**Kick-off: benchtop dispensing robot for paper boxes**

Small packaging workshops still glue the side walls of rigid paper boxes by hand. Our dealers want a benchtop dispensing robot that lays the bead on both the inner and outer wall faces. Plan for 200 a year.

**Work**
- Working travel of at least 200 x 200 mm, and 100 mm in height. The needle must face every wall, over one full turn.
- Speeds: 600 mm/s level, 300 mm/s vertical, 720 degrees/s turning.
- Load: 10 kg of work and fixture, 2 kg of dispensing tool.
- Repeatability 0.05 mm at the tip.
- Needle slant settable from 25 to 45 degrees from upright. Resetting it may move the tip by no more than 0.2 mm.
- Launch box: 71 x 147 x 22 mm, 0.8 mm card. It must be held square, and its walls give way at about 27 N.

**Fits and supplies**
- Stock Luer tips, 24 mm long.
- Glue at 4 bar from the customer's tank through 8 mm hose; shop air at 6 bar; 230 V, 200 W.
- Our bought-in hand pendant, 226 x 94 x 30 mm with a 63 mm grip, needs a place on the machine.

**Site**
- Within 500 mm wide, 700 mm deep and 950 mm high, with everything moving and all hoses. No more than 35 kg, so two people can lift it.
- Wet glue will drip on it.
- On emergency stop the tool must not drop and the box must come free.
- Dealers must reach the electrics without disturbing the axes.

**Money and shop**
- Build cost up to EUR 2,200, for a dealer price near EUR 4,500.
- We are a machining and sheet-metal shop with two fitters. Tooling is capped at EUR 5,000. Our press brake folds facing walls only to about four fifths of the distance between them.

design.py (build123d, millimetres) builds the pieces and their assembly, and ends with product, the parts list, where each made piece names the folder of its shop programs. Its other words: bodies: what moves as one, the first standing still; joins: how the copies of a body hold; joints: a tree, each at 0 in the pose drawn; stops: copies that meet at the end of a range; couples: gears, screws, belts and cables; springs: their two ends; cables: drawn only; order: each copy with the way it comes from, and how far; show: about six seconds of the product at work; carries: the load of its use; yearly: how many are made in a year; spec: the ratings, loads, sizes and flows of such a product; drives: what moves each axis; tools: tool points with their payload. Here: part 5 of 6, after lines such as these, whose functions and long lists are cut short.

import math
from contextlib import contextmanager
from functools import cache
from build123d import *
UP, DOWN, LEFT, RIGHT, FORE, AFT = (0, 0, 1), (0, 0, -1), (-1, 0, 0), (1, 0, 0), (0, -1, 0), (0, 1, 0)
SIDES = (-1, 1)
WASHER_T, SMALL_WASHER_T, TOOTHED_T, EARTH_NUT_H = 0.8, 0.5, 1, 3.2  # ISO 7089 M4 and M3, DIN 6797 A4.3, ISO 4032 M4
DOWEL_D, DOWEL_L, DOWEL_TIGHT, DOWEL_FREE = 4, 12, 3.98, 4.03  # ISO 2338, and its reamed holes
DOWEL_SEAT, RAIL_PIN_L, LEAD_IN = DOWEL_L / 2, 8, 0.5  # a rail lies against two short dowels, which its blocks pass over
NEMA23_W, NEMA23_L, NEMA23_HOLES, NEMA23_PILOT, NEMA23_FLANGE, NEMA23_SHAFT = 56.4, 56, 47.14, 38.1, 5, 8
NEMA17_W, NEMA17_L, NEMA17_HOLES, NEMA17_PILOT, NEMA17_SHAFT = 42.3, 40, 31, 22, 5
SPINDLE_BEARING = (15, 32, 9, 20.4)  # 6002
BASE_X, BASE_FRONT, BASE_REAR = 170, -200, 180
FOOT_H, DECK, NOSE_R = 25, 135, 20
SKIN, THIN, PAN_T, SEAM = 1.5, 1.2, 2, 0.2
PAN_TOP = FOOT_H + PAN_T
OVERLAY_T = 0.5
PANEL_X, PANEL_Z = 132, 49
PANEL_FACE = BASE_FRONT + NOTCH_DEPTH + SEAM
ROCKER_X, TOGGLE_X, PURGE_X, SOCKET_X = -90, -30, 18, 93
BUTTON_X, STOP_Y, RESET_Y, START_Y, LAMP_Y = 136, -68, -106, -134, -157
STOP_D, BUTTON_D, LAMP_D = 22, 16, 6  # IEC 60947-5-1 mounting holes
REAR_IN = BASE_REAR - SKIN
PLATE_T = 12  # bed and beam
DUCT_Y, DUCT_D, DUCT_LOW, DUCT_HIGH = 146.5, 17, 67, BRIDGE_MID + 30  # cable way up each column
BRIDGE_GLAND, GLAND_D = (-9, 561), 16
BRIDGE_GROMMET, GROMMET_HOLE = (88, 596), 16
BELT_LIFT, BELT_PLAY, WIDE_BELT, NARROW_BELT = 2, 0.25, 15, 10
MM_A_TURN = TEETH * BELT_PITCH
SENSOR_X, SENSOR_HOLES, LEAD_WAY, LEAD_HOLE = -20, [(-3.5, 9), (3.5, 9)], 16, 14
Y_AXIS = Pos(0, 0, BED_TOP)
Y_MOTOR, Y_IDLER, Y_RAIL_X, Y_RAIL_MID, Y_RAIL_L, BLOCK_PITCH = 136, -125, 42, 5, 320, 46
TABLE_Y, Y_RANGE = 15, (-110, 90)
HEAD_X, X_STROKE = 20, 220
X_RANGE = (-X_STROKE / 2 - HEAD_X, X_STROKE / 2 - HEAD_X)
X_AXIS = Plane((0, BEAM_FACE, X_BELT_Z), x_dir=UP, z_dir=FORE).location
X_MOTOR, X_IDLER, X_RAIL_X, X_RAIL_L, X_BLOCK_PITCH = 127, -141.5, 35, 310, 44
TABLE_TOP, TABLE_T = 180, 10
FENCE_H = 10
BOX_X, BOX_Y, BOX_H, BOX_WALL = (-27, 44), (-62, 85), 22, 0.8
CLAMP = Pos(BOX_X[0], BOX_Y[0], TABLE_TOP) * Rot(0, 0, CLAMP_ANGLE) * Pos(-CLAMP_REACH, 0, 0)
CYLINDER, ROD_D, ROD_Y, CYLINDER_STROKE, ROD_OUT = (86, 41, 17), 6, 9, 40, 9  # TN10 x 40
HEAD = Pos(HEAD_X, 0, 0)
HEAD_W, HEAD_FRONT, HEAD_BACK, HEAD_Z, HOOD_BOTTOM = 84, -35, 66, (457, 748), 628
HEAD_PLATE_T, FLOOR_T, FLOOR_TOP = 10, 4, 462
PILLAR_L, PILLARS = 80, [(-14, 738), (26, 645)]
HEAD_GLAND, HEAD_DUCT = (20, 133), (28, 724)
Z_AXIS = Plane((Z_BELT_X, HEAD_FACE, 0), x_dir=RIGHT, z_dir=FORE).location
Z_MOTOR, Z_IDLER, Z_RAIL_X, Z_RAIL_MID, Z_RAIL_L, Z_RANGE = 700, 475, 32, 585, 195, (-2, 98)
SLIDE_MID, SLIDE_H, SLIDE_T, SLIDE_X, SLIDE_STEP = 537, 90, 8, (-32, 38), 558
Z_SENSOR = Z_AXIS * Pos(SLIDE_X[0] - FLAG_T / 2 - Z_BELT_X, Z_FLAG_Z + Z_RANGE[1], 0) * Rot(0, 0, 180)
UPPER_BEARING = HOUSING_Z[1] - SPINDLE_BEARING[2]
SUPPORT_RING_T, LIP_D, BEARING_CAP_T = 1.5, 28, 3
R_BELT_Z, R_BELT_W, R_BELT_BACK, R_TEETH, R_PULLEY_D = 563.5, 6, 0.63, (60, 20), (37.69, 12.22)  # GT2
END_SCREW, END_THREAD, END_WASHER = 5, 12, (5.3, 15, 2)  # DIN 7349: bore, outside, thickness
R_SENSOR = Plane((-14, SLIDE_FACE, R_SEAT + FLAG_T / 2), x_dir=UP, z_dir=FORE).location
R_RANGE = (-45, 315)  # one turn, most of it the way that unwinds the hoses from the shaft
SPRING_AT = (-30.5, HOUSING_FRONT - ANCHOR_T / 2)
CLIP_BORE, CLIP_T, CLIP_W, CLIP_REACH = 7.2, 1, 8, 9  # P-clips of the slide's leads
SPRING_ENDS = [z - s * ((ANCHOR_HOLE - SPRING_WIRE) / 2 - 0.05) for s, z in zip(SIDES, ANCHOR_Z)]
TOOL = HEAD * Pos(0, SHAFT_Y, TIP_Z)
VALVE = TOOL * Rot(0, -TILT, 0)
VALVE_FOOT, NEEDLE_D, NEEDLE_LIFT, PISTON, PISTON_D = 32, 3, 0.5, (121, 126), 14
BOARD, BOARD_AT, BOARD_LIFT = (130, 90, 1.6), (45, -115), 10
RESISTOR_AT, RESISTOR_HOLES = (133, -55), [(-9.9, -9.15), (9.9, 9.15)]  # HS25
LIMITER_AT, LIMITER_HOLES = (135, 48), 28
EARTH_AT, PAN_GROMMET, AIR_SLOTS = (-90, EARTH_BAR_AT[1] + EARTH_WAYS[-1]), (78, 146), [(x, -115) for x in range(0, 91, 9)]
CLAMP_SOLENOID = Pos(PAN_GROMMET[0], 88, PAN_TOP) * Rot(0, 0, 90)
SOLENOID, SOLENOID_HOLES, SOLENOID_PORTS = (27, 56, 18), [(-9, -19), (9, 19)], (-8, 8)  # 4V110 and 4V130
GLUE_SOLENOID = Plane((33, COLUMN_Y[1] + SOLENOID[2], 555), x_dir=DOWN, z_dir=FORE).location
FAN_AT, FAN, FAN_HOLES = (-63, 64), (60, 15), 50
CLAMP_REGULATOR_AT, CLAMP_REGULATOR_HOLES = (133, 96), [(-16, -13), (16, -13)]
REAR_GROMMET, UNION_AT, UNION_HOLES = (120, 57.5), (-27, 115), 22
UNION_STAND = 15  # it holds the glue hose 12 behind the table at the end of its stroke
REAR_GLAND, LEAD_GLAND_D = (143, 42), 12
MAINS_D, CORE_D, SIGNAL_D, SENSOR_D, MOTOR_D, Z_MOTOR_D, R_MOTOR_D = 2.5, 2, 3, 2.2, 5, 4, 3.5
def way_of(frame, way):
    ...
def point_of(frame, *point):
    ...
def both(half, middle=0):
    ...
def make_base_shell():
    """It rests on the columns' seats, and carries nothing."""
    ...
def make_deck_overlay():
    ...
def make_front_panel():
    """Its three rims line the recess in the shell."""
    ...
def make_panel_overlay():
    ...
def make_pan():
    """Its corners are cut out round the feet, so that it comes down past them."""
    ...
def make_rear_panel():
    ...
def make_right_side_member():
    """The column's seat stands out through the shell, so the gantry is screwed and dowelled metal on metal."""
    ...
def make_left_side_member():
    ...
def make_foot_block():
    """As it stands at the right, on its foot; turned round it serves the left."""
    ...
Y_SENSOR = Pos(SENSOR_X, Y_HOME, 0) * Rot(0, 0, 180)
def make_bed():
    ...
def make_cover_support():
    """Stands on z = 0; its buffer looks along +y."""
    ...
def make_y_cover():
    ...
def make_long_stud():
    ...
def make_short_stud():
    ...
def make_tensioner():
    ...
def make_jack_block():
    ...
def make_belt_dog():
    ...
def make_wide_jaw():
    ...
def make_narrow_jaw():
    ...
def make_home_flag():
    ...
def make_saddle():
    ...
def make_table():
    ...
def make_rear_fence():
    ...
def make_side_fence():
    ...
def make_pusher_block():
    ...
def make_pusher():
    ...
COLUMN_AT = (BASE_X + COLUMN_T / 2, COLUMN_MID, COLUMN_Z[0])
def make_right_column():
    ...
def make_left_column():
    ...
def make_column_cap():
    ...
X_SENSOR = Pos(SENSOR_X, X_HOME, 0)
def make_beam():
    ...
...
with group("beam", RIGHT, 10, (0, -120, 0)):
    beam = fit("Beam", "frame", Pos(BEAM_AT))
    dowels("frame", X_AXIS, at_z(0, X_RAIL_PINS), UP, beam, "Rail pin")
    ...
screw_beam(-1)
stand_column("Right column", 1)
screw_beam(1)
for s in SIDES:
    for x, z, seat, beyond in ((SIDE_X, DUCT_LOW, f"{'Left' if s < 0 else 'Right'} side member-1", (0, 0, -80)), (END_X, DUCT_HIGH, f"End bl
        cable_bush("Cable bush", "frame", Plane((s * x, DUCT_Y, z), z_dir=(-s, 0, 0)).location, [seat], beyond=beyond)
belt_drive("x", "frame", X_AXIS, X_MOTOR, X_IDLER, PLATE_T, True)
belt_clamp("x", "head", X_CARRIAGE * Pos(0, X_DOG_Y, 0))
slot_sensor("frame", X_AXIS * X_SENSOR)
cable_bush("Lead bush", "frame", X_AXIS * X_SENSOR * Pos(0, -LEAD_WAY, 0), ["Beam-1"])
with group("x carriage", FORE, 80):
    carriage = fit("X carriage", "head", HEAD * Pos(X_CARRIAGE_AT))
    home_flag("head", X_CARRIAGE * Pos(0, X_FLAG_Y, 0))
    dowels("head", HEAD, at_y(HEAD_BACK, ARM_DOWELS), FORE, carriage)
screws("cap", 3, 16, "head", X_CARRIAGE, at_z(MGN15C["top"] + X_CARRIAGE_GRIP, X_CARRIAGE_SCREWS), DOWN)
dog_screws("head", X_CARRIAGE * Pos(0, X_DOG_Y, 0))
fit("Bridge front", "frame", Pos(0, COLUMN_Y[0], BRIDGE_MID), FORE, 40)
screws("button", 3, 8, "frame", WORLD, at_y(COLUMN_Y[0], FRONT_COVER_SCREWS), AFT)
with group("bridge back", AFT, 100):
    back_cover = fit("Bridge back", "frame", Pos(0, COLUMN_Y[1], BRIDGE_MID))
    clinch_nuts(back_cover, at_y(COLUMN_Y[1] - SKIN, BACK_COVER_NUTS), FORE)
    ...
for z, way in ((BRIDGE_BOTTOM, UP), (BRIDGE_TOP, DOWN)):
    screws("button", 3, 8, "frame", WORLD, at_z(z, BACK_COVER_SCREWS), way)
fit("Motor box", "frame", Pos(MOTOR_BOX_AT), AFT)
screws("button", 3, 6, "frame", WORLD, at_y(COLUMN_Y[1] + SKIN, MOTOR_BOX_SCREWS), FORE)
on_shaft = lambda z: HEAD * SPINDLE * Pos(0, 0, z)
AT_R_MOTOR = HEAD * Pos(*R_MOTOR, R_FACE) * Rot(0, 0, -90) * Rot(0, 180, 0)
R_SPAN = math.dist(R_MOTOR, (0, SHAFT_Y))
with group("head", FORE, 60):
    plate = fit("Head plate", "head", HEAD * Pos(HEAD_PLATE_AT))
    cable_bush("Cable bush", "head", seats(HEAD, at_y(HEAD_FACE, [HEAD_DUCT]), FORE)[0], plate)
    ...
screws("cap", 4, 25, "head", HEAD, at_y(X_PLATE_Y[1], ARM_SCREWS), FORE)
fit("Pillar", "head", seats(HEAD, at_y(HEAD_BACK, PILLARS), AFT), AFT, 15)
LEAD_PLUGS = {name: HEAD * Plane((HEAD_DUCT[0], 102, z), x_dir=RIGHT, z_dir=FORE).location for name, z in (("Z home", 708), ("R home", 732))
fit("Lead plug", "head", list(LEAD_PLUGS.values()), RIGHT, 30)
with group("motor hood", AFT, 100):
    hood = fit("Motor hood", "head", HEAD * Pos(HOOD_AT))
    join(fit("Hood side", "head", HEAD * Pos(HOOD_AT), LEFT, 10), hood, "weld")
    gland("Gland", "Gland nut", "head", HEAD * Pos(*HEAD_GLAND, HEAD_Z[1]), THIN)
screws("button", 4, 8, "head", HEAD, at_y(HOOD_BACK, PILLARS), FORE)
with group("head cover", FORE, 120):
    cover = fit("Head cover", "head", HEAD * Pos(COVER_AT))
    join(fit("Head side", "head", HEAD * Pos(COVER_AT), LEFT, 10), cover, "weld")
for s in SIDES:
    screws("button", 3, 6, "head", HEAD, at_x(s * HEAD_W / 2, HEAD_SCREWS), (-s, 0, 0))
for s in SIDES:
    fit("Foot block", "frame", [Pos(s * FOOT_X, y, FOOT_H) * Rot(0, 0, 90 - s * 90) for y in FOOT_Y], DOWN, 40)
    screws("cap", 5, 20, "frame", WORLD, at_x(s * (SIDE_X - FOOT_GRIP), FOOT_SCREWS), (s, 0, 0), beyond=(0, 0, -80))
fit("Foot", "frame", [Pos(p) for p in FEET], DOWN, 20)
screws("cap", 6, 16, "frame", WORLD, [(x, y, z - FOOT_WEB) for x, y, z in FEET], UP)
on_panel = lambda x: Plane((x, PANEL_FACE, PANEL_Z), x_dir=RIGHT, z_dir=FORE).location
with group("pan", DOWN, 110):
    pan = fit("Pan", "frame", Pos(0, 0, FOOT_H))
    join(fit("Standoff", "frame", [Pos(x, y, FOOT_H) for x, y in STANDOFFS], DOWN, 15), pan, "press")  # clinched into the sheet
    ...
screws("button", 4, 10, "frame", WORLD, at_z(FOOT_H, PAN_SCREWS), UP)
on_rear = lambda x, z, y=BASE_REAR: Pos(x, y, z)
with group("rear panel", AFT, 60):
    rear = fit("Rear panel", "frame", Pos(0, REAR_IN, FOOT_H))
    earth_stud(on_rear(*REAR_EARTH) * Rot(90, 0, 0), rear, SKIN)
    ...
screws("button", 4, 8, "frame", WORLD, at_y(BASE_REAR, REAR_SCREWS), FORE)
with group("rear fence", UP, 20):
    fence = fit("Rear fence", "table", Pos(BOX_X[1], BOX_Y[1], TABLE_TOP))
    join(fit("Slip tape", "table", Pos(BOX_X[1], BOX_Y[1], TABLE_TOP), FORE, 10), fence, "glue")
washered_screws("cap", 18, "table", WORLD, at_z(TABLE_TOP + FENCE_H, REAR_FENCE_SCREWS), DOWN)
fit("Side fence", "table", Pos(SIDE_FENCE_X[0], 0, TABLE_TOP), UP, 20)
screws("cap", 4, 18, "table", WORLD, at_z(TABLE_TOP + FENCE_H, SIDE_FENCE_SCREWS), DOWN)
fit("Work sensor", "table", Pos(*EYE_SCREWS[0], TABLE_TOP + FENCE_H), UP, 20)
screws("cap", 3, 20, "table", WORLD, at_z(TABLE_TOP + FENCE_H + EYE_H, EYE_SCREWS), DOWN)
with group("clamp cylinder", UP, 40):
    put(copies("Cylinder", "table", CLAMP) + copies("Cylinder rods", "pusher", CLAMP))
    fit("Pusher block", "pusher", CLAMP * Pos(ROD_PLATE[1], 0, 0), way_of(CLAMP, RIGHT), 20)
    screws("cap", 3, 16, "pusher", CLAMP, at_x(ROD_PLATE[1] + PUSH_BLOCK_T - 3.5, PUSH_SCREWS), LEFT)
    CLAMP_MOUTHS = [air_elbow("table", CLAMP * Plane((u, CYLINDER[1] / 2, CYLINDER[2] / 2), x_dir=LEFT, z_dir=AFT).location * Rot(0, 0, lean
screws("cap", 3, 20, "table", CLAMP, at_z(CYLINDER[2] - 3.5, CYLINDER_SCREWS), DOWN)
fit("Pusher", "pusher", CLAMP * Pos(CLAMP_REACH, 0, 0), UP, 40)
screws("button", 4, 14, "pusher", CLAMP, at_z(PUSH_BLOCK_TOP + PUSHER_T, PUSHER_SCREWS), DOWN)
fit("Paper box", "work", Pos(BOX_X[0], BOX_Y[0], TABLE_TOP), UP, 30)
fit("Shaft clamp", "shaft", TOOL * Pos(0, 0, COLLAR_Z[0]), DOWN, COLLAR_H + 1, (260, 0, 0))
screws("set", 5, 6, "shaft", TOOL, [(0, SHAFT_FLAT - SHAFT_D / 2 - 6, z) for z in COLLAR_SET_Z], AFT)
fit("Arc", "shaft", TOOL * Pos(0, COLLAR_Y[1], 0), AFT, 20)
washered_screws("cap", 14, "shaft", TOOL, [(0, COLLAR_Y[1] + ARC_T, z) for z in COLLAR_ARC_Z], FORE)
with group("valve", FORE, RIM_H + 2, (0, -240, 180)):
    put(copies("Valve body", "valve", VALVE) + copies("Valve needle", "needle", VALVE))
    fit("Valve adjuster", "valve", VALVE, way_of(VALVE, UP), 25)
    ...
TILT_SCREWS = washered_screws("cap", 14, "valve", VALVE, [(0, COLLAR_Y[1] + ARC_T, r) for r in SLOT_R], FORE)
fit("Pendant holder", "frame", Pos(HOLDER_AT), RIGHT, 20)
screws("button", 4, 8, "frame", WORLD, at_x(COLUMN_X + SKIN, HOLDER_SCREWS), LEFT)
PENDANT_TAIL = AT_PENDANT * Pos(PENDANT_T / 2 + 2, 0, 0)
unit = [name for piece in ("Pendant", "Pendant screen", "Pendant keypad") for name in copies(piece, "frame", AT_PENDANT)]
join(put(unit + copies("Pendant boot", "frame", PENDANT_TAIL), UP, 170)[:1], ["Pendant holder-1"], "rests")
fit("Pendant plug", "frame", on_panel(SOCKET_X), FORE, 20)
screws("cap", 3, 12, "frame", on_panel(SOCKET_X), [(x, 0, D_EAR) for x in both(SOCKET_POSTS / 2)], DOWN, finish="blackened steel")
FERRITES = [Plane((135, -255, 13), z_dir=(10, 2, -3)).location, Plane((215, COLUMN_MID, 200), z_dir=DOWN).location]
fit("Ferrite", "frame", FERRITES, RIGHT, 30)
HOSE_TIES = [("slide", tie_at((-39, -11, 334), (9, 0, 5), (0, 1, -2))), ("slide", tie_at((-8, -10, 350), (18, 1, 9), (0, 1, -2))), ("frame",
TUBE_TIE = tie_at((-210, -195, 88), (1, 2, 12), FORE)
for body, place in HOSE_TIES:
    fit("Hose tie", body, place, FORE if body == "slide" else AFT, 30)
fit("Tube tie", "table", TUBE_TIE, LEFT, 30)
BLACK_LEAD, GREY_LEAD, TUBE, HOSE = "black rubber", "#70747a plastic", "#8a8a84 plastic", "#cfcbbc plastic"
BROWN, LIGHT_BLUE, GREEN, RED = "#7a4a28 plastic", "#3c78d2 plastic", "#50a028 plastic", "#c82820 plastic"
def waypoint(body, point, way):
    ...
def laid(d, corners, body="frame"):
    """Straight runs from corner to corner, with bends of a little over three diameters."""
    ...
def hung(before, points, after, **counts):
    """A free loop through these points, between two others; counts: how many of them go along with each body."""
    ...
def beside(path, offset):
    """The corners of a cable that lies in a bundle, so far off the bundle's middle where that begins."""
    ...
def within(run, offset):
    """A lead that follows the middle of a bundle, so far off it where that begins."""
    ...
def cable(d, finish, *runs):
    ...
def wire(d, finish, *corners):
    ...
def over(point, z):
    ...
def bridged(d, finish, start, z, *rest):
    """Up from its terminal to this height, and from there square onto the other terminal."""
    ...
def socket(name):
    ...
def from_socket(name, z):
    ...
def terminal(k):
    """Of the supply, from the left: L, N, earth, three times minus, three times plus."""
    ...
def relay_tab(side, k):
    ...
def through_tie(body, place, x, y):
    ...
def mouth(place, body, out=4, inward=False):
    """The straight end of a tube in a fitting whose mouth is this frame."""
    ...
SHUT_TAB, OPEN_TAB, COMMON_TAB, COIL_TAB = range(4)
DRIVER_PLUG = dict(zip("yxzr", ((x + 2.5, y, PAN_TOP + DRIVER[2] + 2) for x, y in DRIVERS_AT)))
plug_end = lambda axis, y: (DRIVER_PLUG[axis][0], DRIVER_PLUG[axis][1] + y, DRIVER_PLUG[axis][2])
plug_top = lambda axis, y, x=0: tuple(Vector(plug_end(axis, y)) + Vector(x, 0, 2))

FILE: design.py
LIMITER_OUT, LIMITER_IN = (point_of(Pos(*LIMITER_AT, PAN_TOP), *screw) for screw in LIMITER_TERMINALS)
bridged(CORE_D, RED, terminal(7), 78, (-25, 48, 78), (100, 48, 78), LIMITER_IN)
bridged(CORE_D, RED, LIMITER_OUT, 78, (110, 20, 78), relay_tab(-1, OPEN_TAB))
bridged(CORE_D, RED, relay_tab(-1, COMMON_TAB), 95, plug_top("r", 5, 2))
RESISTOR_ENDS = [point_of(Pos(*RESISTOR_AT, PAN_TOP), *pin) for pin in RESISTOR_PINS]
bridged(CORE_D, RED, relay_tab(-1, SHUT_TAB), 78, RESISTOR_ENDS[1])
wire(CORE_D, BLACK_LEAD, RESISTOR_ENDS[0], over(RESISTOR_ENDS[0], 60), (110, -30, 95), over(plug_top("r", 10, 2), 95), plug_top("r", 10, 2))
bridged(CORE_D, BLACK_LEAD, terminal(4), 95, plug_top("y", 10, -2))
for finish, y in ((RED, 5), (BLACK_LEAD, 10)):
    for first, second in zip("yxz", "xzr"):
        bridged(CORE_D, finish, plug_top(first, y, 2), 95, plug_top(second, y, -2))
for finish, k, z in ((BLACK_LEAD, 5, 46.5), (RED, 8, 46.5)):
    x = FAN_AT[0] + 26 + (k - 8) * 1.2
    wire(1.6, finish, (x, REAR_IN - FAN[1], z), (x, 80 + (8 - k) * 2, z), (terminal(k)[0], 80 + (8 - k) * 2, z), over(terminal(k), z))

# ---- signals in the base
for axis in "yxzr":
    wire(SIGNAL_D, GREY_LEAD, *from_socket(f"{axis.upper()} drive", DRIVER_PLUG[axis][2]), plug_end(axis, -33))
bridged(SIGNAL_D, GREY_LEAD, socket("Relay"), 84, relay_tab(1, COIL_TAB))
bridged(SENSOR_D, GREY_LEAD, socket("Bus"), 97.5, (plug_top("z", 0)[0], -20, 97.5), plug_top("z", 7.5))
# What runs from the pan to the frame or the shell has slack for the pan to be let down by 150, and is plugged in there.
for k, (name, y, depth) in enumerate((("Stop", STOP_Y, 40), ("Reset", RESET_Y, 31), ("Start", START_Y, 31), ("Lamp", LAMP_Y, 19))):
    z, front = 73 + 4 * k, socket(name)[1]
    bridged(SIGNAL_D + (name == "Stop"), GREY_LEAD, socket(name), z, (0, front, z), (0, front + 27, z), (BUTTON_X + {"Stop": 5, "Lamp": 1.5}.get(name, 3), y + 4.5 * (name == "Stop"), DECK + OVERLAY_T - depth))
for name, x, depth in (("Enable", TOGGLE_X + 2, 17), ("Pendant", SOCKET_X, 7)):
    y = PANEL_FACE + depth
    wire(SIGNAL_D, GREY_LEAD, *from_socket(name, 69), (x, y + 10, 69), (x, y + 10, PANEL_Z), (x, y, PANEL_Z))
bridged(SIGNAL_D, GREY_LEAD, socket("Purge"), 69, (PURGE_X + 2, PANEL_FACE + 17, PANEL_Z + 1))
Y_LEAD = point_of(Y_AXIS * Y_SENSOR, 0, -LEAD_WAY - 2, 3.5)
wire(SENSOR_D, GREY_LEAD, point_of(Y_AXIS * Y_SENSOR, 0, -4, 3.5), Y_LEAD, over(Y_LEAD, 90), (-5, -86, 90), (76, -86, 90), (76, -86, 62), (20, -86, 62), *reversed(from_socket("Y home", 62)))
Y_SOCKET = point_of(DRIVE_PARTS["y"]["motor_at"], 0, -NEMA23_W / 2 - 5, 6.5 - PLATE_T - NEMA23_L)
wire(MOTOR_D, BLACK_LEAD, plug_end("y", 33), plug_end("y", 56), (60, 54, 70), (60, 88, 70), (Y_SOCKET[0], 82, Y_SOCKET[2]), Y_SOCKET)
CLAMP_COIL, RELEASE_COIL = (point_of(CLAMP_SOLENOID, 8, s * (10 - COIL_END), SOLENOID[2] - 0.5) for s in SIDES)
GLUE_COIL = point_of(GLUE_SOLENOID, -11, COIL_END - 10, SOLENOID[2] / 2)
bridged(SIGNAL_D, GREY_LEAD, socket("Clamp"), 55, (93, -93, 55), (99, -50, 55), (99, CLAMP_COIL[1], 55), CLAMP_COIL)
bridged(SIGNAL_D, GREY_LEAD, socket("Release"), 63, (153, -104, 63), (153, 60, 63), RELEASE_COIL)

# ---- up the left column to the bridge and, through the conduit, to the head
DUCT_X = COLUMN_AT[0] + 0.5
LEFT_DUCT = [(-143, 108, DUCT_LOW), (-143, DUCT_Y, DUCT_LOW), (-DUCT_X, DUCT_Y, DUCT_LOW), (-DUCT_X, DUCT_Y, DUCT_HIGH), (-150, DUCT_Y, DUCT_HIGH)]
IN_DUCT = {"x": (2.6, 0, -3.9), "z": (-2.6, 0, -3.9), "r": (-3, 0, 0.2), "X home": (3.8, 0, 0), "Z home": (0.8, 0, -0.4), "R home": (-0.8, 0, 2.2), "Brake": (2, 0, 2.2)}
IN_CONDUIT = {"z": (0, 2.4, 0.9), "r": (0, -2.3, -1.9), "Z home": (0, -3.2, 0.9), "R home": (0, 1.2, -3.2), "Brake": (0, -1.1, 3)}  # they fill 43% of its bore
ELBOW_KNEE, ELBOW_MOUTH = (point_of(ELBOW_AT, x, 0, ELBOW_RISE) for x in (0, ELBOW_R + ELBOW_CUP))
HEAD_MOUTH = point_of(HEAD, *HEAD_GLAND, HEAD_Z[1] + GLAND_L)
# The conduit's bow behind the bridge is the slack for the head's way to the right.
BOW, ARCH = [(-90, 192, 562), (-129, 191, 581), (-141, 187, 624), (-118, 181, 685)], [(-79, 170, 762), (-43, 158, 799), (-6, 147, 813), (27, 137, 802)]
CONDUIT = hung(ELBOW_MOUTH, BOW + ARCH, HEAD_MOUTH, frame=len(BOW), head=len(ARCH))
into_head = lambda depth: laid(CONDUIT_D, [HEAD_MOUTH, over(HEAD_MOUTH, HEAD_MOUTH[2] - depth)], "head")
cable(CONDUIT_D, BLACK_LEAD, laid(CONDUIT_D, [Vector(ELBOW_MOUTH) + Vector(CONDUIT_GRIP, 0, 0), ELBOW_MOUTH]), CONDUIT, into_head(CONDUIT_GRIP))
HEAD_WAY = laid(ELBOW_R / 3.15, [(-112, 137, DUCT_HIGH), (-72, 137, DUCT_HIGH), (BRIDGE_GLAND[0], 133, BRIDGE_GLAND[1]), ELBOW_KNEE, ELBOW_MOUTH]) + CONDUIT + into_head(GLAND_L + 8)


def to_bridge(name):
    if name in DRIVER_PLUG:
        y = 56 + 6 * "xzr".index(name)
        start = [plug_end(name, 33), over(plug_end(name, y), 91), (LEFT_DUCT[0][0] + IN_DUCT[name][0], y, 91)]
    else:
        start = [*from_socket(name, 68), (LEFT_DUCT[0][0] + IN_DUCT[name][0], socket(name)[1] + 20, 68)]
    return start + beside(LEFT_DUCT, IN_DUCT[name])


def in_head(*corners):
    return [point_of(HEAD, *p) for p in corners]


def to_head(name, d, drop, *corners):
    """From the base to the head's gland, down to this height, and on by these corners."""
    *run, (_, foot, _) = within(HEAD_WAY, IN_CONDUIT[name])
    return laid(d, to_bridge(name)) + run + laid(d, [foot, over(foot, drop), *corners], "head")


X_SOCKET = point_of(DRIVE_PARTS["x"]["motor_at"], 0, -NEMA23_W / 2 - 5, 6.5 - PLATE_T - NEMA23_L)
wire(MOTOR_D, BLACK_LEAD, *to_bridge("x"), (X_SOCKET[0] + 16.5, 149, 591), (X_SOCKET[0] + 16.5, *X_SOCKET[1:]), X_SOCKET)
X_LEAD = point_of(X_AXIS * X_SENSOR, 0, -LEAD_WAY - 2, 3.5)
wire(SENSOR_D, GREY_LEAD, *to_bridge("X home"), (-120, 144, DUCT_HIGH), (X_LEAD[0], 144, DUCT_HIGH), (X_LEAD[0], 144, X_LEAD[2]), X_LEAD, point_of(X_AXIS * X_SENSOR, 0, -4, 3.5))
Z_SOCKET = point_of(Z_AXIS, 0, Z_MOTOR - NEMA23_W / 2 - 5, 6.5 - HEAD_PLATE_T - NEMA23_L)
cable(Z_MOTOR_D, BLACK_LEAD, to_head("z", Z_MOTOR_D, 645, *in_head(over(Z_SOCKET, 645), Z_SOCKET)))
BRAKE_COIL = point_of(Z_AXIS * Pos(0, Z_MOTOR, -HEAD_PLATE_T), *BRAKE_SOCKET)
cable(SENSOR_D, GREY_LEAD, to_head("Brake", SENSOR_D, 660, *in_head(over(BRAKE_COIL, 660), BRAKE_COIL)))
through_plate = lambda dx, dz, y: in_head(*((HEAD_DUCT[0] + dx, v, HEAD_DUCT[1] + dz) for v in (HEAD_BACK + 10, y)))
through_plug = lambda name: [point_of(LEAD_PLUGS[name], 0, 0, z) for z in both(LEAD_PLUG_L / 2 + 4)]
Z_LEAD = point_of(Z_SENSOR, 0, -4, 2)
cable(SENSOR_D, GREY_LEAD, to_head("Z home", SENSOR_D, LEAD_PLUGS["Z home"].position.Z, *through_plug("Z home"), *through_plate(0, -3, 36), *in_head((-10, 36, 711), (-36, 36, 710), (Z_LEAD[0] - 3, Z_LEAD[1], 650), Z_LEAD)))

# The leads of the slide roll in a loop, from the clip on the spring's anchor to the clip on the spindle housing.
R_SOCKET, R_LEAD = point_of(HEAD.inverse() * AT_R_MOTOR, 0, -NEMA17_W / 2 - 5, 6.5 - NEMA17_L), point_of(R_SENSOR, 6.5, 1, 2)
HIGH_CLIP, LOW_CLIP, LOOP_LEG, LOOP_Z = HEAD_CLIP_AT.position, SLIDE_CLIP_AT.position, (HEAD_X - 33, -28.5), (484, 505)
SLIDE_LOOP = (laid(4.6, [HIGH_CLIP + Vector(0, CLIP_W / 2, 0), (HIGH_CLIP.X, LOOP_LEG[1], HIGH_CLIP.Z), (*LOOP_LEG, 700), (*LOOP_LEG, 690)], "head")
              + [waypoint("slide", (*LOOP_LEG, LOOP_Z[1]), DOWN), waypoint("slide", ((LOOP_LEG[0] + LOW_CLIP.X) / 2, (LOOP_LEG[1] + LOW_CLIP.Y) / 2, LOOP_Z[0]), (LOW_CLIP.X - LOOP_LEG[0], LOW_CLIP.Y - LOOP_LEG[1], 0))]
              + laid(4.6, [(LOW_CLIP.X, LOW_CLIP.Y, z) for z in (LOOP_Z[1], LOW_CLIP.Z + CLIP_W / 2)], "slide"))
for name, d, drop, in_hood, side, corners in (
        ("r", R_MOTOR_D, HEAD_DUCT[1], through_plate(3, 1, 42), -1.5, [(-20, -25, 575), (-20, -25, 595), (-22.5, *R_SOCKET[1:]), R_SOCKET]),
        ("R home", SENSOR_D, LEAD_PLUGS["R home"].position.Z, through_plug("R home") + through_plate(-3, 1, 42), 2, [(R_LEAD[0], -16, 556), (R_LEAD[0], -16, 579), over(R_LEAD, 579), R_LEAD])):
    (_, first, _), *loop, (_, last, _) = within(SLIDE_LOOP, (side, 0, 0))
    cable(d, BLACK_LEAD if name == "r" else GREY_LEAD, to_head(name, d, drop, *in_hood, (first[0], 42, first[2]), first), loop, laid(d, [last, over(last, 533), *in_head(*corners)], "slide"))

# ---- air and glue
AIR_D, PILOT_D, GLUE_D = 6, 4, 8
AIR_OUT, AIR_BRANCH = point_of(TEE, 0, 0, TEE_L), point_of(TEE, TEE_BRANCH, 0, TEE_BRANCH)
AIR_X, AIR_Z, LOW_AIR_Z = REAR_GROMMET[0], DUCT_LOW - 3.8, REAR_GROMMET[1] - 3
BRANCH_END = point_of(on_rear(*CLAMP_REGULATOR_AT), CLAMP_REGULATOR_PORTS[0][0] - FITTING_L, *CLAMP_REGULATOR_PORTS[0][1:])
wire(AIR_D, LIGHT_BLUE, AIR_BRANCH, over(AIR_BRANCH, BRANCH_END[2]), BRANCH_END)
LOW_AIR, CLAMP_INLET = point_of(CLAMP_AIR, 0, 0, 0), point_of(elbow_mouth(CLAMP_SOLENOID * VALVE_INLET), 0, 0, 0)
wire(PILOT_D, LIGHT_BLUE, LOW_AIR, over(LOW_AIR, LOW_AIR_Z), (AIR_X, LOW_AIR[1], LOW_AIR_Z), (AIR_X, 168, LOW_AIR_Z), (CLAMP_INLET[0], 130, 68), over(CLAMP_INLET, 68), CLAMP_INLET)
RIGHT_DUCT = [(146, 100, DUCT_LOW), (146, DUCT_Y, DUCT_LOW), (DUCT_X, DUCT_Y, DUCT_LOW), (DUCT_X, DUCT_Y, DUCT_HIGH), (148, DUCT_Y, DUCT_HIGH)]
GLUE_AIR = point_of(GLUE_SOLENOID, SOLENOID_IN[0] - FITTING_L, *SOLENOID_IN[1:])
wire(AIR_D, LIGHT_BLUE, AIR_OUT, (AIR_X, *AIR_OUT[1:]), (AIR_X, DUCT_Y, AIR_OUT[2]), (148, DUCT_Y, AIR_Z), *beside(RIGHT_DUCT, (0, 0, AIR_Z - DUCT_LOW))[2:], (124, 131, DUCT_HIGH + 2),
     (BRIDGE_GROMMET[0], 131, DUCT_HIGH + 2), (BRIDGE_GROMMET[0], 192, DUCT_HIGH + 2), over(GLUE_AIR, 610), GLUE_AIR)
wire(SIGNAL_D, GREY_LEAD, *from_socket("Glue", 58), (148, -90, 58), (148, 64, 58), (116, 78, DUCT_LOW + 1.5), *beside(RIGHT_DUCT, (0, 0, 1.5))[1:], (118, 140, DUCT_HIGH - 3.5),
     (BRIDGE_GROMMET[0], 140, DUCT_HIGH - 3.5), (BRIDGE_GROMMET[0], GLUE_COIL[1] + 2, DUCT_HIGH - 3.5), GLUE_COIL)


def along_ties(start, offset, rise, span, counts, tail):
    """From the valve through the three ties: rise and span are the loops before the first and the last."""
    first, second = (through_tie(*tie, *offset) for tie in HOSE_TIES[:2])
    third = through_tie(*HOSE_TIES[2], *offset)
    return start + hung(start[1][1], rise, first[0][1], valve=len(rise) - 1, slide=1) + first + second + hung(second[1][1], span, third[0][1], **counts) + third + hung(third[1][1], tail[:-1], tail[-1], frame=len(tail) - 1)


for s, port, inlet in zip(SIDES, SOLENOID_OUT, VALVE_MOUTHS):
    top = point_of(GLUE_SOLENOID, port[0] + FITTING_L, *port[1:])
    rise = [(x - s * 1.5, y + s * 2.5, z + s * 1.5) for x, y, z in ((-104, 32, 296), (-76, 6, 310))]
    span = [(x - s * 1.5, y + s * 1.7, z) for x, y, z in ((22, -4, 361), (44, 20, 378))] + [(47 - s * 3, 70, 403), (42, 120, 435 + s * 3.5)]
    cable(PILOT_D, TUBE, along_ties(mouth(inlet, "valve"), (3.5, s * 2.05), rise, span, dict(head=2, frame=2), [(30 + s * 3, 190, 455), top]), laid(PILOT_D, [over(top, top[2] - 15), top]))
GLUE_MOUTH = mouth(GLUE_INLET * Pos(GLUE_ELBOW["reach"], 0, GLUE_ELBOW["rise"]) * Rot(0, 90, 0), "valve")
UNION_TOP = (UNION_AT[0], BASE_REAR + UNION_STAND + UNION_Y, UNION_AT[1] + UNION_L / 2)
cable(GLUE_D, HOSE, along_ties(GLUE_MOUTH, (-2.25, 0), [(-86, -2, 238), (-95, -8, 274), (-79, -10, 305)], [(55, 4, 386), (71, 45, 410), (58, 90, 424)], dict(head=2, frame=1), [(6, 202, 402), (-18, 216, 340), UNION_TOP]),
      laid(GLUE_D, [(-25, 214, 230), over(UNION_TOP, 155), UNION_TOP]))
for s, port, outlet in zip(SIDES, SOLENOID_OUT, CLAMP_MOUTHS):
    start, end, x = point_of(CLAMP_SOLENOID, port[0] + FITTING_L, *port[1:]), mouth(outlet, "table", inward=True), PAN_GROMMET[0] - s * 2.2
    inside = laid(PILOT_D, [start, (start[0], start[1] + 4.5, start[2]), (x, PAN_GROMMET[1], start[2]), (x, PAN_GROMMET[1], 9), (x - 12, 20, 9)])
    loop = [(u - s * 2, v + s * 2, z) for u, v, z in ((55, -75, 7), (-40, -118, 7), (-99, -170, 11), (-145, -208, 9))] + [(-198, -203 + s * 3, 39)]
    tied, rise = through_tie("table", TUBE_TIE, 0, s * 2.05), [(-189 + s * 1.5, -185 + s * 3, 147 - s * 1.5)] + [(-166, -141, 194)] * (s > 0)
    cable(PILOT_D, TUBE, inside, hung(inside[-1][1], loop, tied[0][1], frame=len(loop)), tied, hung(tied[1][1], rise, end[0][1], table=len(rise)), end)

# ---- work sensor and pendant
EYE_TAIL, EYE_GLAND = (108, 49, TABLE_TOP + FENCE_H + EYE_H / 2), (REAR_GLAND[0], BASE_REAR + LEAD_GLAND_L, REAR_GLAND[1])
EYE_LOOP = [(124, 64, 190), (132, 120, 168), (137, 195, 148), (140, 265, 112), (142, 290, 66), (143, 250, 42)]
cable(3, BLACK_LEAD, [waypoint("table", EYE_TAIL, RIGHT)], hung(EYE_TAIL, EYE_LOOP, EYE_GLAND, table=1, frame=5),
      laid(3, [EYE_GLAND, (EYE_GLAND[0], 150, EYE_GLAND[2]), (106, 110, 55), *reversed(from_socket("Work", 55))]))
PLUG_TAIL, BOOT_TAIL = point_of(on_panel(SOCKET_X), 0, 0, 46), point_of(PENDANT_TAIL, 0, 0, -22)
in_ferrite = lambda place, way: [waypoint("frame", point_of(place, 0, 0, way * z), way_of(place, (0, 0, way))) for z in (-17, 17)]
FLOOR_LOOP = [(176, -232, 4), (184, -190, 6), (180, -50, 33), (196, 40, 55), (211, 90, 106)]
cable(5.5, BLACK_LEAD, [waypoint("frame", PLUG_TAIL, FORE), waypoint("frame", (99, -257, 37), (5, -4, -7))], in_ferrite(FERRITES[0], 1),
      hung(point_of(FERRITES[0], 0, 0, 17), FLOOR_LOOP, point_of(FERRITES[1], 0, 0, 17), frame=len(FLOOR_LOOP)), in_ferrite(FERRITES[1], -1), [waypoint("frame", BOOT_TAIL, UP)])

if __name__ == "__main__":
    assembly = Compound(children=[
        PLACES["Bed"][0] * make_bed(),  # Bed-1
        PLACES["Left side member"][0] * make_left_side_member(),  # Left side member-1
        PLACES["Right side member"][0] * make_right_side_member(),  # Right side member-1
        *[at * make_ring(4.3, 8, TOOTHED_T) for at in PLACES["Toothed washer"]],  # Toothed washer
        *[at * make_dowel(RAIL_PIN_L) for at in PLACES["Rail pin"]],  # Rail pin
        *[at * make_y_rail() for at in PLACES["Y rail"]],  # Y rail
        *[at * make_block_12() for at in PLACES["Block 12"]],  # Block 12
        *[at * make_stepper_57() for at in PLACES["Stepper 57"]],  # Stepper 57
        *[at * make_rotor_57() for at in PLACES["Rotor 57"]],  # Rotor 57
        *[at * make_drive_pulley(WIDE_BELT) for at in PLACES["Wide pulley"]],  # Wide pulley
        *[at * make_tensioner() for at in PLACES["Tensioner"]],  # Tensioner
        *[at * make_long_stud() for at in PLACES["Long stud"]],  # Long stud
        *[at * make_ring(4.3, 9, WASHER_T) for at in PLACES["Washer"]],  # Washer
        *[at * make_idler(WIDE_BELT) for at in PLACES["Wide idler"]],  # Wide idler
        *[at * make_idler_core() for at in PLACES["Wide idler core"]],  # Wide idler core
        *[at * make_ring(3.2, 7, SMALL_WASHER_T) for at in PLACES["Small washer"]],  # Small washer
        PLACES["Y belt"][0] * make_belt(Y_MOTOR - Y_IDLER, WIDE_BELT),  # Y belt-1
        *[at * make_jack_block() for at in PLACES["Jack block"]],  # Jack block
        *[at * make_jack_screw() for at in PLACES["Jack screw"]],  # Jack screw
        *[at * make_belt_dog() for at in PLACES["Belt dog"]],  # Belt dog
        *[at * make_wide_jaw() for at in PLACES["Wide jaw"]],  # Wide jaw
        *[at * make_slot_sensor() for at in PLACES["Slot sensor"]],  # Slot sensor
        *[at * make_cable_bush(LEAD_HOLE, PLATE_T) for at in PLACES["Lead bush"]],  # Lead bush
        *[at * make_cover_support() for at in PLACES["Cover support"]],  # Cover support
        *[at * make_buffer() for at in PLACES["Buffer"]],  # Buffer
        PLACES["Base shell"][0] * make_base_shell(),  # Base shell-1
        *[at * make_earth_stud() for at in PLACES["Earth stud"]],  # Earth stud
        *[at * make_nut(4, 7, EARTH_NUT_H) for at in PLACES["Earth nut"]],  # Earth nut
        PLACES["Deck overlay"][0] * make_deck_overlay(),  # Deck overlay-1
        *[at * make_edge_trim() for at in PLACES["Edge trim"]],  # Edge trim
        PLACES["Stop legend"][0] * make_ring(STOP_D + 0.3, 42, 1),  # Stop legend-1
        PLACES["Stop button"][0] * make_stop_button(),  # Stop button-1
        PLACES["Mushroom"][0] * make_mushroom(),  # Mushroom-1
        *[at * make_push_button() for at in PLACES["Push button"]],  # Push button
        PLACES["Reset cap"][0] * make_button_cap(),  # Reset cap-1
        PLACES["Start cap"][0] * make_button_cap(),  # Start cap-1
        PLACES["Lamp"][0] * make_lamp(),  # Lamp-1
        PLACES["Stop nut"][0] * make_nut(*PANEL_NUTS["Stop nut"][:3]),  # Stop nut-1
        *[at * make_nut(*PANEL_NUTS["Button nut"][:3]) for at in PLACES["Button nut"]],  # Button nut
        *[at * make_nut(*PANEL_NUTS["Small nut"][:3]) for at in PLACES["Small nut"]],  # Small nut
        PLACES["Saddle"][0] * make_saddle(),  # Saddle-1
        *[at * make_home_flag() for at in PLACES["Home flag"]],  # Home flag
        *[at * make_dowel(DOWEL_L) for at in PLACES["Dowel"]],  # Dowel
        PLACES["Y cover"][0] * make_y_cover(),  # Y cover-1
        PLACES["Table"][0] * make_table(),  # Table-1
        PLACES["Left column"][0] * make_left_column(),  # Left column-1
        *[at * make_column_cap() for at in PLACES["Column cap"]],  # Column cap
        PLACES["Right column"][0] * make_right_column(),  # Right column-1
        PLACES["Beam"][0] * make_beam(),  # Beam-1
        PLACES["X rail"][0] * make_x_rail(),  # X rail-1
        *[at * make_block_15() for at in PLACES["Block 15"]],  # Block 15
        *[at * make_end_block() for at in PLACES["End block"]],  # End block
        *[at * make_cable_bush(DUCT_D, 16) for at in PLACES["Cable bush"]],  # Cable bush
        PLACES["X belt"][0] * make_belt(X_MOTOR - X_IDLER, WIDE_BELT),  # X belt-1
        PLACES["X carriage"][0] * make_x_carriage(),  # X carriage-1
        PLACES["Bridge front"][0] * make_bridge_front(),  # Bridge front-1
        PLACES["Bridge back"][0] * make_bridge_back(),  # Bridge back-1
        *[at * make_clinch_nut(3, 6.3, 1.5) for at in PLACES["Small clinch nut"]],  # Small clinch nut
        PLACES["Elbow gland"][0] * make_elbow_gland(),  # Elbow gland-1
        *[at * make_nut(*PANEL_NUTS["Gland nut"][:3]) for at in PLACES["Gland nut"]],  # Gland nut
        *[at * make_grommet(SKIN) for at in PLACES["Grommet"]],  # Grommet
        PLACES["Solenoid valve"][0] * make_solenoid_valve(),  # Solenoid valve-1
        *[at * make_fitting(5, 4) for at in PLACES["Small fitting"]],  # Small fitting
        *[at * make_fitting(5, 6) for at in PLACES["Supply fitting"]],  # Supply fitting
        PLACES["Motor box"][0] * make_motor_box(),  # Motor box-1
        PLACES["Head plate"][0] * make_head_plate(),  # Head plate-1
        PLACES["Z rail"][0] * make_z_rail(),  # Z rail-1
        PLACES["Z stop"][0] * make_z_stop(),  # Z stop-1
        PLACES["Brake stepper"][0] * make_brake_stepper(),  # Brake stepper-1
        PLACES["Brake stepper rotor"][0] * make_rotor_57(),  # Brake stepper rotor-1
        PLACES["Narrow pulley"][0] * make_drive_pulley(NARROW_BELT),  # Narrow pulley-1
        PLACES["Short stud"][0] * make_short_stud(),  # Short stud-1
        PLACES["Narrow idler"][0] * make_idler(NARROW_BELT),  # Narrow idler-1
        PLACES["Narrow idler core"][0] * make_idler_core(),  # Narrow idler core-1
        PLACES["Z belt"][0] * make_belt(Z_MOTOR - Z_IDLER, NARROW_BELT),  # Z belt-1
        PLACES["Upper spring anchor"][0] * make_upper_spring_anchor(),  # Upper spring anchor-1
        *[at * make_cable_clip() for at in PLACES["Cable clip"]],  # Cable clip
        *[at * make_nut(3, 5.5, 2.4) for at in PLACES["Nut"]],  # Nut
        PLACES["Z carriage"][0] * make_z_carriage(),  # Z carriage-1
        PLACES["Z flag"][0] * make_z_flag(),  # Z flag-1
        PLACES["Narrow jaw"][0] * make_narrow_jaw(),  # Narrow jaw-1
        PLACES["Spindle housing"][0] * make_spindle_housing(),  # Spindle housing-1
        *[at * make_spindle_inner_ring() for at in PLACES["Spindle inner ring"]],  # Spindle inner ring
        *[at * make_spindle_outer_ring() for at in PLACES["Spindle outer ring"]],  # Spindle outer ring
        PLACES["Outer spacer"][0] * make_outer_spacer(),  # Outer spacer-1
        PLACES["Bearing cap"][0] * make_bearing_cap(),  # Bearing cap-1
        PLACES["Tool shaft"][0] * make_tool_shaft(),  # Tool shaft-1
        PLACES["Support ring"][0] * make_ring(SPINDLE_BEARING[0] + 0.05, 21, SUPPORT_RING_T),  # Support ring-1
        PLACES["Wave spring"][0] * make_wave_spring(),  # Wave spring-1
        PLACES["Locknut"][0] * make_locknut(),  # Locknut-1
        PLACES["R flag"][0] * make_r_flag(),  # R flag-1
        PLACES["Shaft pulley"][0] * make_shaft_pulley(),  # Shaft pulley-1
        PLACES["End washer"][0] * make_ring(*END_WASHER),  # End washer-1
        PLACES["Lower spring anchor"][0] * make_lower_spring_anchor(),  # Lower spring anchor-1
        PLACES["Stepper 42"][0] * make_stepper_42(),  # Stepper 42-1
        PLACES["Rotor 42"][0] * make_rotor_42(),  # Rotor 42-1
        PLACES["R motor plate"][0] * make_r_motor_plate(),  # R motor plate-1
        PLACES["R motor pulley"][0] * make_r_motor_pulley(),  # R motor pulley-1
        PLACES["R belt"][0] * make_belt(R_SPAN, R_BELT_W, R_PULLEY_D, R_BELT_BACK),  # R belt-1
        PLACES["Balance spring"][0] * make_balance_spring(),  # Balance spring-1
        PLACES["Head floor"][0] * make_head_floor(),  # Head floor-1
        PLACES["Wiper bush"][0] * make_wiper_bush(),  # Wiper bush-1
        *[at * make_pillar(4, 7, PILLAR_L) for at in PLACES["Pillar"]],  # Pillar
        *[at * make_lead_plug() for at in PLACES["Lead plug"]],  # Lead plug
        PLACES["Motor hood"][0] * make_motor_hood(),  # Motor hood-1
        PLACES["Hood side"][0] * make_hood_side(),  # Hood side-1
        PLACES["Gland"][0] * make_gland(),  # Gland-1
        PLACES["Head cover"][0] * make_head_cover(),  # Head cover-1
        PLACES["Head side"][0] * make_head_side(),  # Head side-1
        PLACES["Pan"][0] * make_pan(),  # Pan-1
        *[at * make_foot_block() for at in PLACES["Foot block"]],  # Foot block
        *[at * make_ring(3, 4.2, BOARD_LIFT) for at in PLACES["Standoff"]],  # Standoff
        PLACES["Earth bar"][0] * make_earth_bar(),  # Earth bar-1
        *[at * make_foot() for at in PLACES["Foot"]],  # Foot
        PLACES["Pan grommet"][0] * make_grommet(PAN_T),  # Pan grommet-1
        PLACES["Front panel"][0] * make_front_panel(),  # Front panel-1
        PLACES["Panel overlay"][0] * make_panel_overlay(),  # Panel overlay-1
        PLACES["Mains switch"][0] * make_mains_switch(),  # Mains switch-1
        PLACES["Rocker"][0] * make_rocker(),  # Rocker-1
        *[at * make_receptacle() for at in PLACES["Receptacle"]],  # Receptacle
        PLACES["Toggle switch"][0] * make_toggle_switch(),  # Toggle switch-1
        PLACES["Purge button"][0] * make_purge_button(),  # Purge button-1
        PLACES["Purge cap"][0] * make_purge_cap(),  # Purge cap-1
        PLACES["Purge nut"][0] * make_nut(*PANEL_NUTS["Purge nut"][:3]),  # Purge nut-1
        PLACES["Pendant socket"][0] * make_pendant_socket(),  # Pendant socket-1
        *[at * make_jack_post() for at in PLACES["Jack post"]],  # Jack post
        PLACES["Power supply"][0] * make_power_supply(),  # Power supply-1
        PLACES["Supply terminals"][0] * make_supply_terminals(),  # Supply terminals-1
        *[at * make_stepper_driver() for at in PLACES["Stepper driver"]],  # Stepper driver
        PLACES["Relay"][0] * make_relay(),  # Relay-1
        PLACES["Braking resistor"][0] * make_braking_resistor(),  # Braking resistor-1
        PLACES["Inrush limiter"][0] * make_inrush_limiter(),  # Inrush limiter-1
        PLACES["Mains filter"][0] * make_mains_filter(),  # Mains filter-1
        PLACES["Filter terminals"][0] * make_filter_terminals(),  # Filter terminals-1
        PLACES["Clamp valve"][0] * make_clamp_valve(),  # Clamp valve-1
        PLACES["Controller board"][0] * make_controller_board(),  # Controller board-1
        PLACES["Rear panel"][0] * make_rear_panel(),  # Rear panel-1
        PLACES["Mains inlet"][0] * make_mains_inlet(),  # Mains inlet-1
        PLACES["Fan"][0] * make_fan(),  # Fan-1
        PLACES["Lead gland"][0] * make_lead_gland(),  # Lead gland-1
        PLACES["Lead gland nut"][0] * make_nut(*PANEL_NUTS["Lead gland nut"][:3]),  # Lead gland nut-1
        PLACES["Regulator"][0] * make_regulator(),  # Regulator-1
        PLACES["Clamp regulator"][0] * make_clamp_regulator(),  # Clamp regulator-1
        PLACES["Regulator fitting"][0] * make_fitting(9.7, 6),  # Regulator fitting-1
        PLACES["Run tee"][0] * make_run_tee(),  # Run tee-1
        *[at * make_pillar(3, 5.5, UNION_STAND) for at in PLACES["Short pillar"]],  # Short pillar
        PLACES["Glue coupling"][0] * make_glue_coupling(),  # Glue coupling-1
        PLACES["Rear fence"][0] * make_rear_fence(),  # Rear fence-1
        PLACES["Slip tape"][0] * make_slip_tape(),  # Slip tape-1
        PLACES["Side fence"][0] * make_side_fence(),  # Side fence-1
        PLACES["Work sensor"][0] * make_work_sensor(),  # Work sensor-1
        PLACES["Cylinder"][0] * make_cylinder(),  # Cylinder-1
        PLACES["Cylinder rods"][0] * make_cylinder_rods(),  # Cylinder rods-1
        PLACES["Pusher block"][0] * make_pusher_block(),  # Pusher block-1
        *[at * make_air_elbow() for at in PLACES["Air elbow"]],  # Air elbow
        *[at * make_throttle_elbow() for at in PLACES["Throttle elbow"]],  # Throttle elbow
        PLACES["Pusher"][0] * make_pusher(),  # Pusher-1
        PLACES["Paper box"][0] * make_paper_box(),  # Paper box-1
        PLACES["Shaft clamp"][0] * make_shaft_clamp(),  # Shaft clamp-1
        PLACES["Arc"][0] * make_arc(),  # Arc-1
        PLACES["Valve body"][0] * make_valve_body(),  # Valve body-1
        PLACES["Valve needle"][0] * make_valve_needle(),  # Valve needle-1
        PLACES["Valve adjuster"][0] * make_valve_adjuster(),  # Valve adjuster-1
        PLACES["Valve nozzle"][0] * make_valve_nozzle(),  # Valve nozzle-1
        PLACES["Valve tip"][0] * make_valve_tip(),  # Valve tip-1
        PLACES["Tip nut"][0] * make_tip_nut(),  # Tip nut-1
        PLACES["Valve holder"][0] * make_valve_holder(),  # Valve holder-1
        PLACES["Glue elbow"][0] * make_glue_elbow(),  # Glue elbow-1
        PLACES["Pendant holder"][0] * make_pendant_holder(),  # Pendant holder-1
        PLACES["Pendant"][0] * make_pendant(),  # Pendant-1
        PLACES["Pendant screen"][0] * make_pendant_screen(),  # Pendant screen-1
        PLACES["Pendant keypad"][0] * make_pendant_keypad(),  # Pendant keypad-1
        PLACES["Pendant boot"][0] * make_pendant_boot(),  # Pendant boot-1
        PLACES["Pendant plug"][0] * make_pendant_plug(),  # Pendant plug-1
        *[at * make_ferrite() for at in PLACES["Ferrite"]],  # Ferrite
        *[at * make_cable_tie(HOSE_TIE_D) for at in PLACES["Hose tie"]],  # Hose tie
        PLACES["Tube tie"][0] * make_cable_tie(TUBE_TIE_D),  # Tube tie-1
        *[at * make_screw("button", 3, 20) for at in PLACES["Button screw M3x20"]],  # Button screw M3x20
        *[at * make_screw("button", 3, 25) for at in PLACES["Button screw M3x25"]],  # Button screw M3x25
        *[at * make_screw("button", 3, 5) for at in PLACES["Button screw M3x5"]],  # Button screw M3x5
        *[at * make_screw("button", 3, 6) for at in PLACES["Button screw M3x6"]],  # Button screw M3x6
        *[at * make_screw("button", 3, 8) for at in PLACES["Button screw M3x8"]],  # Button screw M3x8
        *[at * make_screw("button", 4, 10) for at in PLACES["Button screw M4x10"]],  # Button screw M4x10
        *[at * make_screw("button", 4, 14) for at in PLACES["Button screw M4x14"]],  # Button screw M4x14
        *[at * make_screw("button", 4, 16) for at in PLACES["Button screw M4x16"]],  # Button screw M4x16
        *[at * make_screw("button", 4, 6) for at in PLACES["Button screw M4x6"]],  # Button screw M4x6
        *[at * make_screw("button", 4, 8) for at in PLACES["Button screw M4x8"]],  # Button screw M4x8
        *[at * make_screw("cap", 3, 10) for at in PLACES["Cap screw M3x10"]],  # Cap screw M3x10
        *[at * make_screw("cap", 3, 12) for at in PLACES["Cap screw M3x12"]],  # Cap screw M3x12
        *[at * make_screw("cap", 3, 14) for at in PLACES["Cap screw M3x14"]],  # Cap screw M3x14
        *[at * make_screw("cap", 3, 16) for at in PLACES["Cap screw M3x16"]],  # Cap screw M3x16
        *[at * make_screw("cap", 3, 20) for at in PLACES["Cap screw M3x20"]],  # Cap screw M3x20
        *[at * make_screw("cap", 3, 22) for at in PLACES["Cap screw M3x22"]],  # Cap screw M3x22
        *[at * make_screw("cap", 3, 8) for at in PLACES["Cap screw M3x8"]],  # Cap screw M3x8
        *[at * make_screw("cap", 4, 14) for at in PLACES["Cap screw M4x14"]],  # Cap screw M4x14
        *[at * make_screw("cap", 4, 18) for at in PLACES["Cap screw M4x18"]],  # Cap screw M4x18
        *[at * make_screw("cap", 4, 25) for at in PLACES["Cap screw M4x25"]],  # Cap screw M4x25
        *[at * make_screw("cap", 5, 12) for at in PLACES["Cap screw M5x12"]],  # Cap screw M5x12
        *[at * make_screw("cap", 5, 16) for at in PLACES["Cap screw M5x16"]],  # Cap screw M5x16
        *[at * make_screw("cap", 5, 20) for at in PLACES["Cap screw M5x20"]],  # Cap screw M5x20
        *[at * make_screw("cap", 5, 30) for at in PLACES["Cap screw M5x30"]],  # Cap screw M5x30
        *[at * make_screw("cap", 6, 16) for at in PLACES["Cap screw M6x16"]],  # Cap screw M6x16
        *[at * make_screw("cap", 6, 25) for at in PLACES["Cap screw M6x25"]],  # Cap screw M6x25
        *[at * make_screw("flat", 3, 10) for at in PLACES["Countersunk screw M3x10"]],  # Countersunk screw M3x10
        *[at * make_screw("flat", 3, 8) for at in PLACES["Countersunk screw M3x8"]],  # Countersunk screw M3x8
        *[at * make_screw("flat", 5, 35) for at in PLACES["Countersunk screw M5x35"]],  # Countersunk screw M5x35
        *[at * make_screw("flat", 6, 20) for at in PLACES["Countersunk screw M6x20"]],  # Countersunk screw M6x20
        PLACES["Set screw M3x4"][0] * make_screw("set", 3, 4),  # Set screw M3x4-1
        *[at * make_screw("set", 4, 4) for at in PLACES["Set screw M4x4"]],  # Set screw M4x4
        PLACES["Set screw M4x5"][0] * make_screw("set", 4, 5),  # Set screw M4x5-1
        *[at * make_screw("set", 5, 6) for at in PLACES["Set screw M5x6"]],  # Set screw M5x6
    ])


# ================================================================ motion
def joint(name, kind, on, moves, place, way=UP, **more):
    return {"name": name, "type": kind, "on": on, "moves": moves, "at": list(point_of(place, 0, 0, 0)), "axis": list(way_of(place, way)), **more}


RAISED = {"z": 90}
JOINTS = [
    joint("y", "slide", "frame", "table", SADDLE, AFT, range=list(Y_RANGE), after=RAISED),
    joint("x", "slide", "frame", "head", X_CARRIAGE * Pos(X_RAIL_X, 0, 0), FORE, range=list(X_RANGE), after=RAISED),
    joint("z", "slide", "head", "slide", HEAD * Z_AXIS * Pos(Z_RAIL_X, SLIDE_MID, 0), AFT, range=list(Z_RANGE)),
    joint("r", "hinge", "slide", "shaft", on_shaft(UPPER_BEARING), range=list(R_RANGE), after=RAISED),
    joint("r motor", "hinge", "slide", "r rotor", AT_R_MOTOR, DOWN),
    joint("tilt", "hinge", "shaft", "valve", TOOL, AFT, range=[0, 29], holds_by=[TILT_SCREWS[0], "Arc-1"], after=RAISED),
    joint("needle", "slide", "valve", "needle", VALVE * Pos(0, 0, PISTON[0]), range=[0, NEEDLE_LIFT]),
    joint("clamp", "slide", "table", "pusher", CLAMP * Pos(CYLINDER[0], 0, CYLINDER[2] / 2), RIGHT, range=[-ROD_OUT, CYLINDER_STROKE - ROD_OUT], after={**RAISED, "box": 40}),
    joint("box", "slide", "table", "work", Pos(BOX_X[0], BOX_Y[0], TABLE_TOP), range=[0, 40], comes_out=True, holds_by="hand", after=RAISED),  # the work is laid in by hand
]
COUPLES = [{"follows": "r motor", "drive": "r", "between": ["R motor pulley-1", "Shaft pulley-1"], "belt": "R belt-1"}]
DRIVES = [{"joint": "r", "by": R_UNIT, "rated": 0.7, "peak": 1.2, "speed": 720},
          {"joint": "clamp", "by": ["Cylinder-1", "Cylinder rods-1"], "rated": 25, "peak": 25, "speed": 100},  # at 1.6 bar: the box's wall bears 27 N, and gets 23
          {"joint": "needle", "by": ["Valve body-1", "Valve needle-1"], "rated": 45, "peak": 75, "speed": 50}]
# At their drivers' current the motors give 0.98 N m standing; rated is what is left at full speed on 24 V. A turn has 6400 steps.
for name, sense, rated, speed in (("y", 1, 55, 600), ("x", -1, 55, 600), ("z", -1, 70, 300)):
    drive = DRIVE_PARTS[name]
    JOINTS += [joint(f"{name} motor", "hinge", drive["on"], f"{name} rotor", drive["motor_at"]), joint(f"{name} idler", "hinge", drive["on"], f"{name} idler", drive["idler_at"])]
    COUPLES += [{"follows": f"{name} motor", "drive": name, "ratio": sense * 360 / MM_A_TURN, "between": [drive["clamp"], drive["pulley"]], "belt": drive["belt"]},
                {"follows": f"{name} idler", "drive": f"{name} motor", "between": [drive["idler"], drive["pulley"]], "belt": drive["belt"]}]
    DRIVES += [{"joint": name, "by": drive["motor"], "rated": rated, "peak": 100, "speed": speed, "brake": drive["brake"]}]
STOPS = [{"joint": name, "at": at, "between": [striker, buffer]} for name, ends, strikers, pair in (
    ("y", Y_RANGE, ["Saddle-1"] * 2, Y_BUFFERS), ("x", X_RANGE, ["X carriage-1"] * 2, X_BUFFERS), ("z", Z_RANGE, ["Spindle housing-1", "R motor plate-1"], Z_BUFFERS),
    ("needle", (0, NEEDLE_LIFT), ["Valve needle-1"] * 2, ["Valve nozzle-1", "Valve adjuster-1"])) for at, striker, buffer in zip(ends, strikers, pair)]

SHOW = [
    {"move": {"z": 70}, "seconds": 0.4},
    {"move": {"x": -110, "y": -100, "clamp": -ROD_OUT}, "seconds": 0.7},
    {"move": {"clamp": 0}, "seconds": 0.3},
    {"move": {"x": 14, "y": 65}, "seconds": 0.8},
    {"move": {"z": 12, "needle": NEEDLE_LIFT}, "seconds": 0.4},
    {"move": {"y": -40}, "seconds": 0.9},
    {"move": {"z": 60, "needle": 0}, "seconds": 0.3},
    {"move": {"r": 90, "y": -62}, "seconds": 0.5},
    {"move": {"z": 14, "needle": NEEDLE_LIFT}, "seconds": 0.3},
    {"move": {"x": -25}, "seconds": 0.6},
    {"move": {"z": 80, "needle": 0}, "seconds": 0.3},
    {"move": {"r": 180, "x": -37, "y": 0}, "seconds": 0.5},
    {"move": {"r": 0, "x": 0}, "seconds": 0.6},
    {"move": {"z": 0}, "seconds": 0.5},
]

product = {
    "name": "Four-axis benchtop glue dispenser",
    "yearly": 200,

    "pieces": PIECES,
    "bodies": BODIES,
    "joins": JOINS,
    "joints": JOINTS,
    "stops": STOPS,
    "couples": COUPLES,
    "drives": DRIVES,
    "tools": [{"on": "Valve tip-1", "at": list(point_of(TOOL, 0, 0, 0)), "payload_kg": 2}, {"on": "Table-1", "at": [0, TABLE_Y, TABLE_TOP], "payload_kg": 10}],
    "springs": [
        {"copy": "Balance spring-1", "from": ["head", list(point_of(HEAD, *SPRING_AT, SPRING_ENDS[1]))], "to": ["slide", list(point_of(HEAD, *SPRING_AT, SPRING_ENDS[0]))]},
    ],
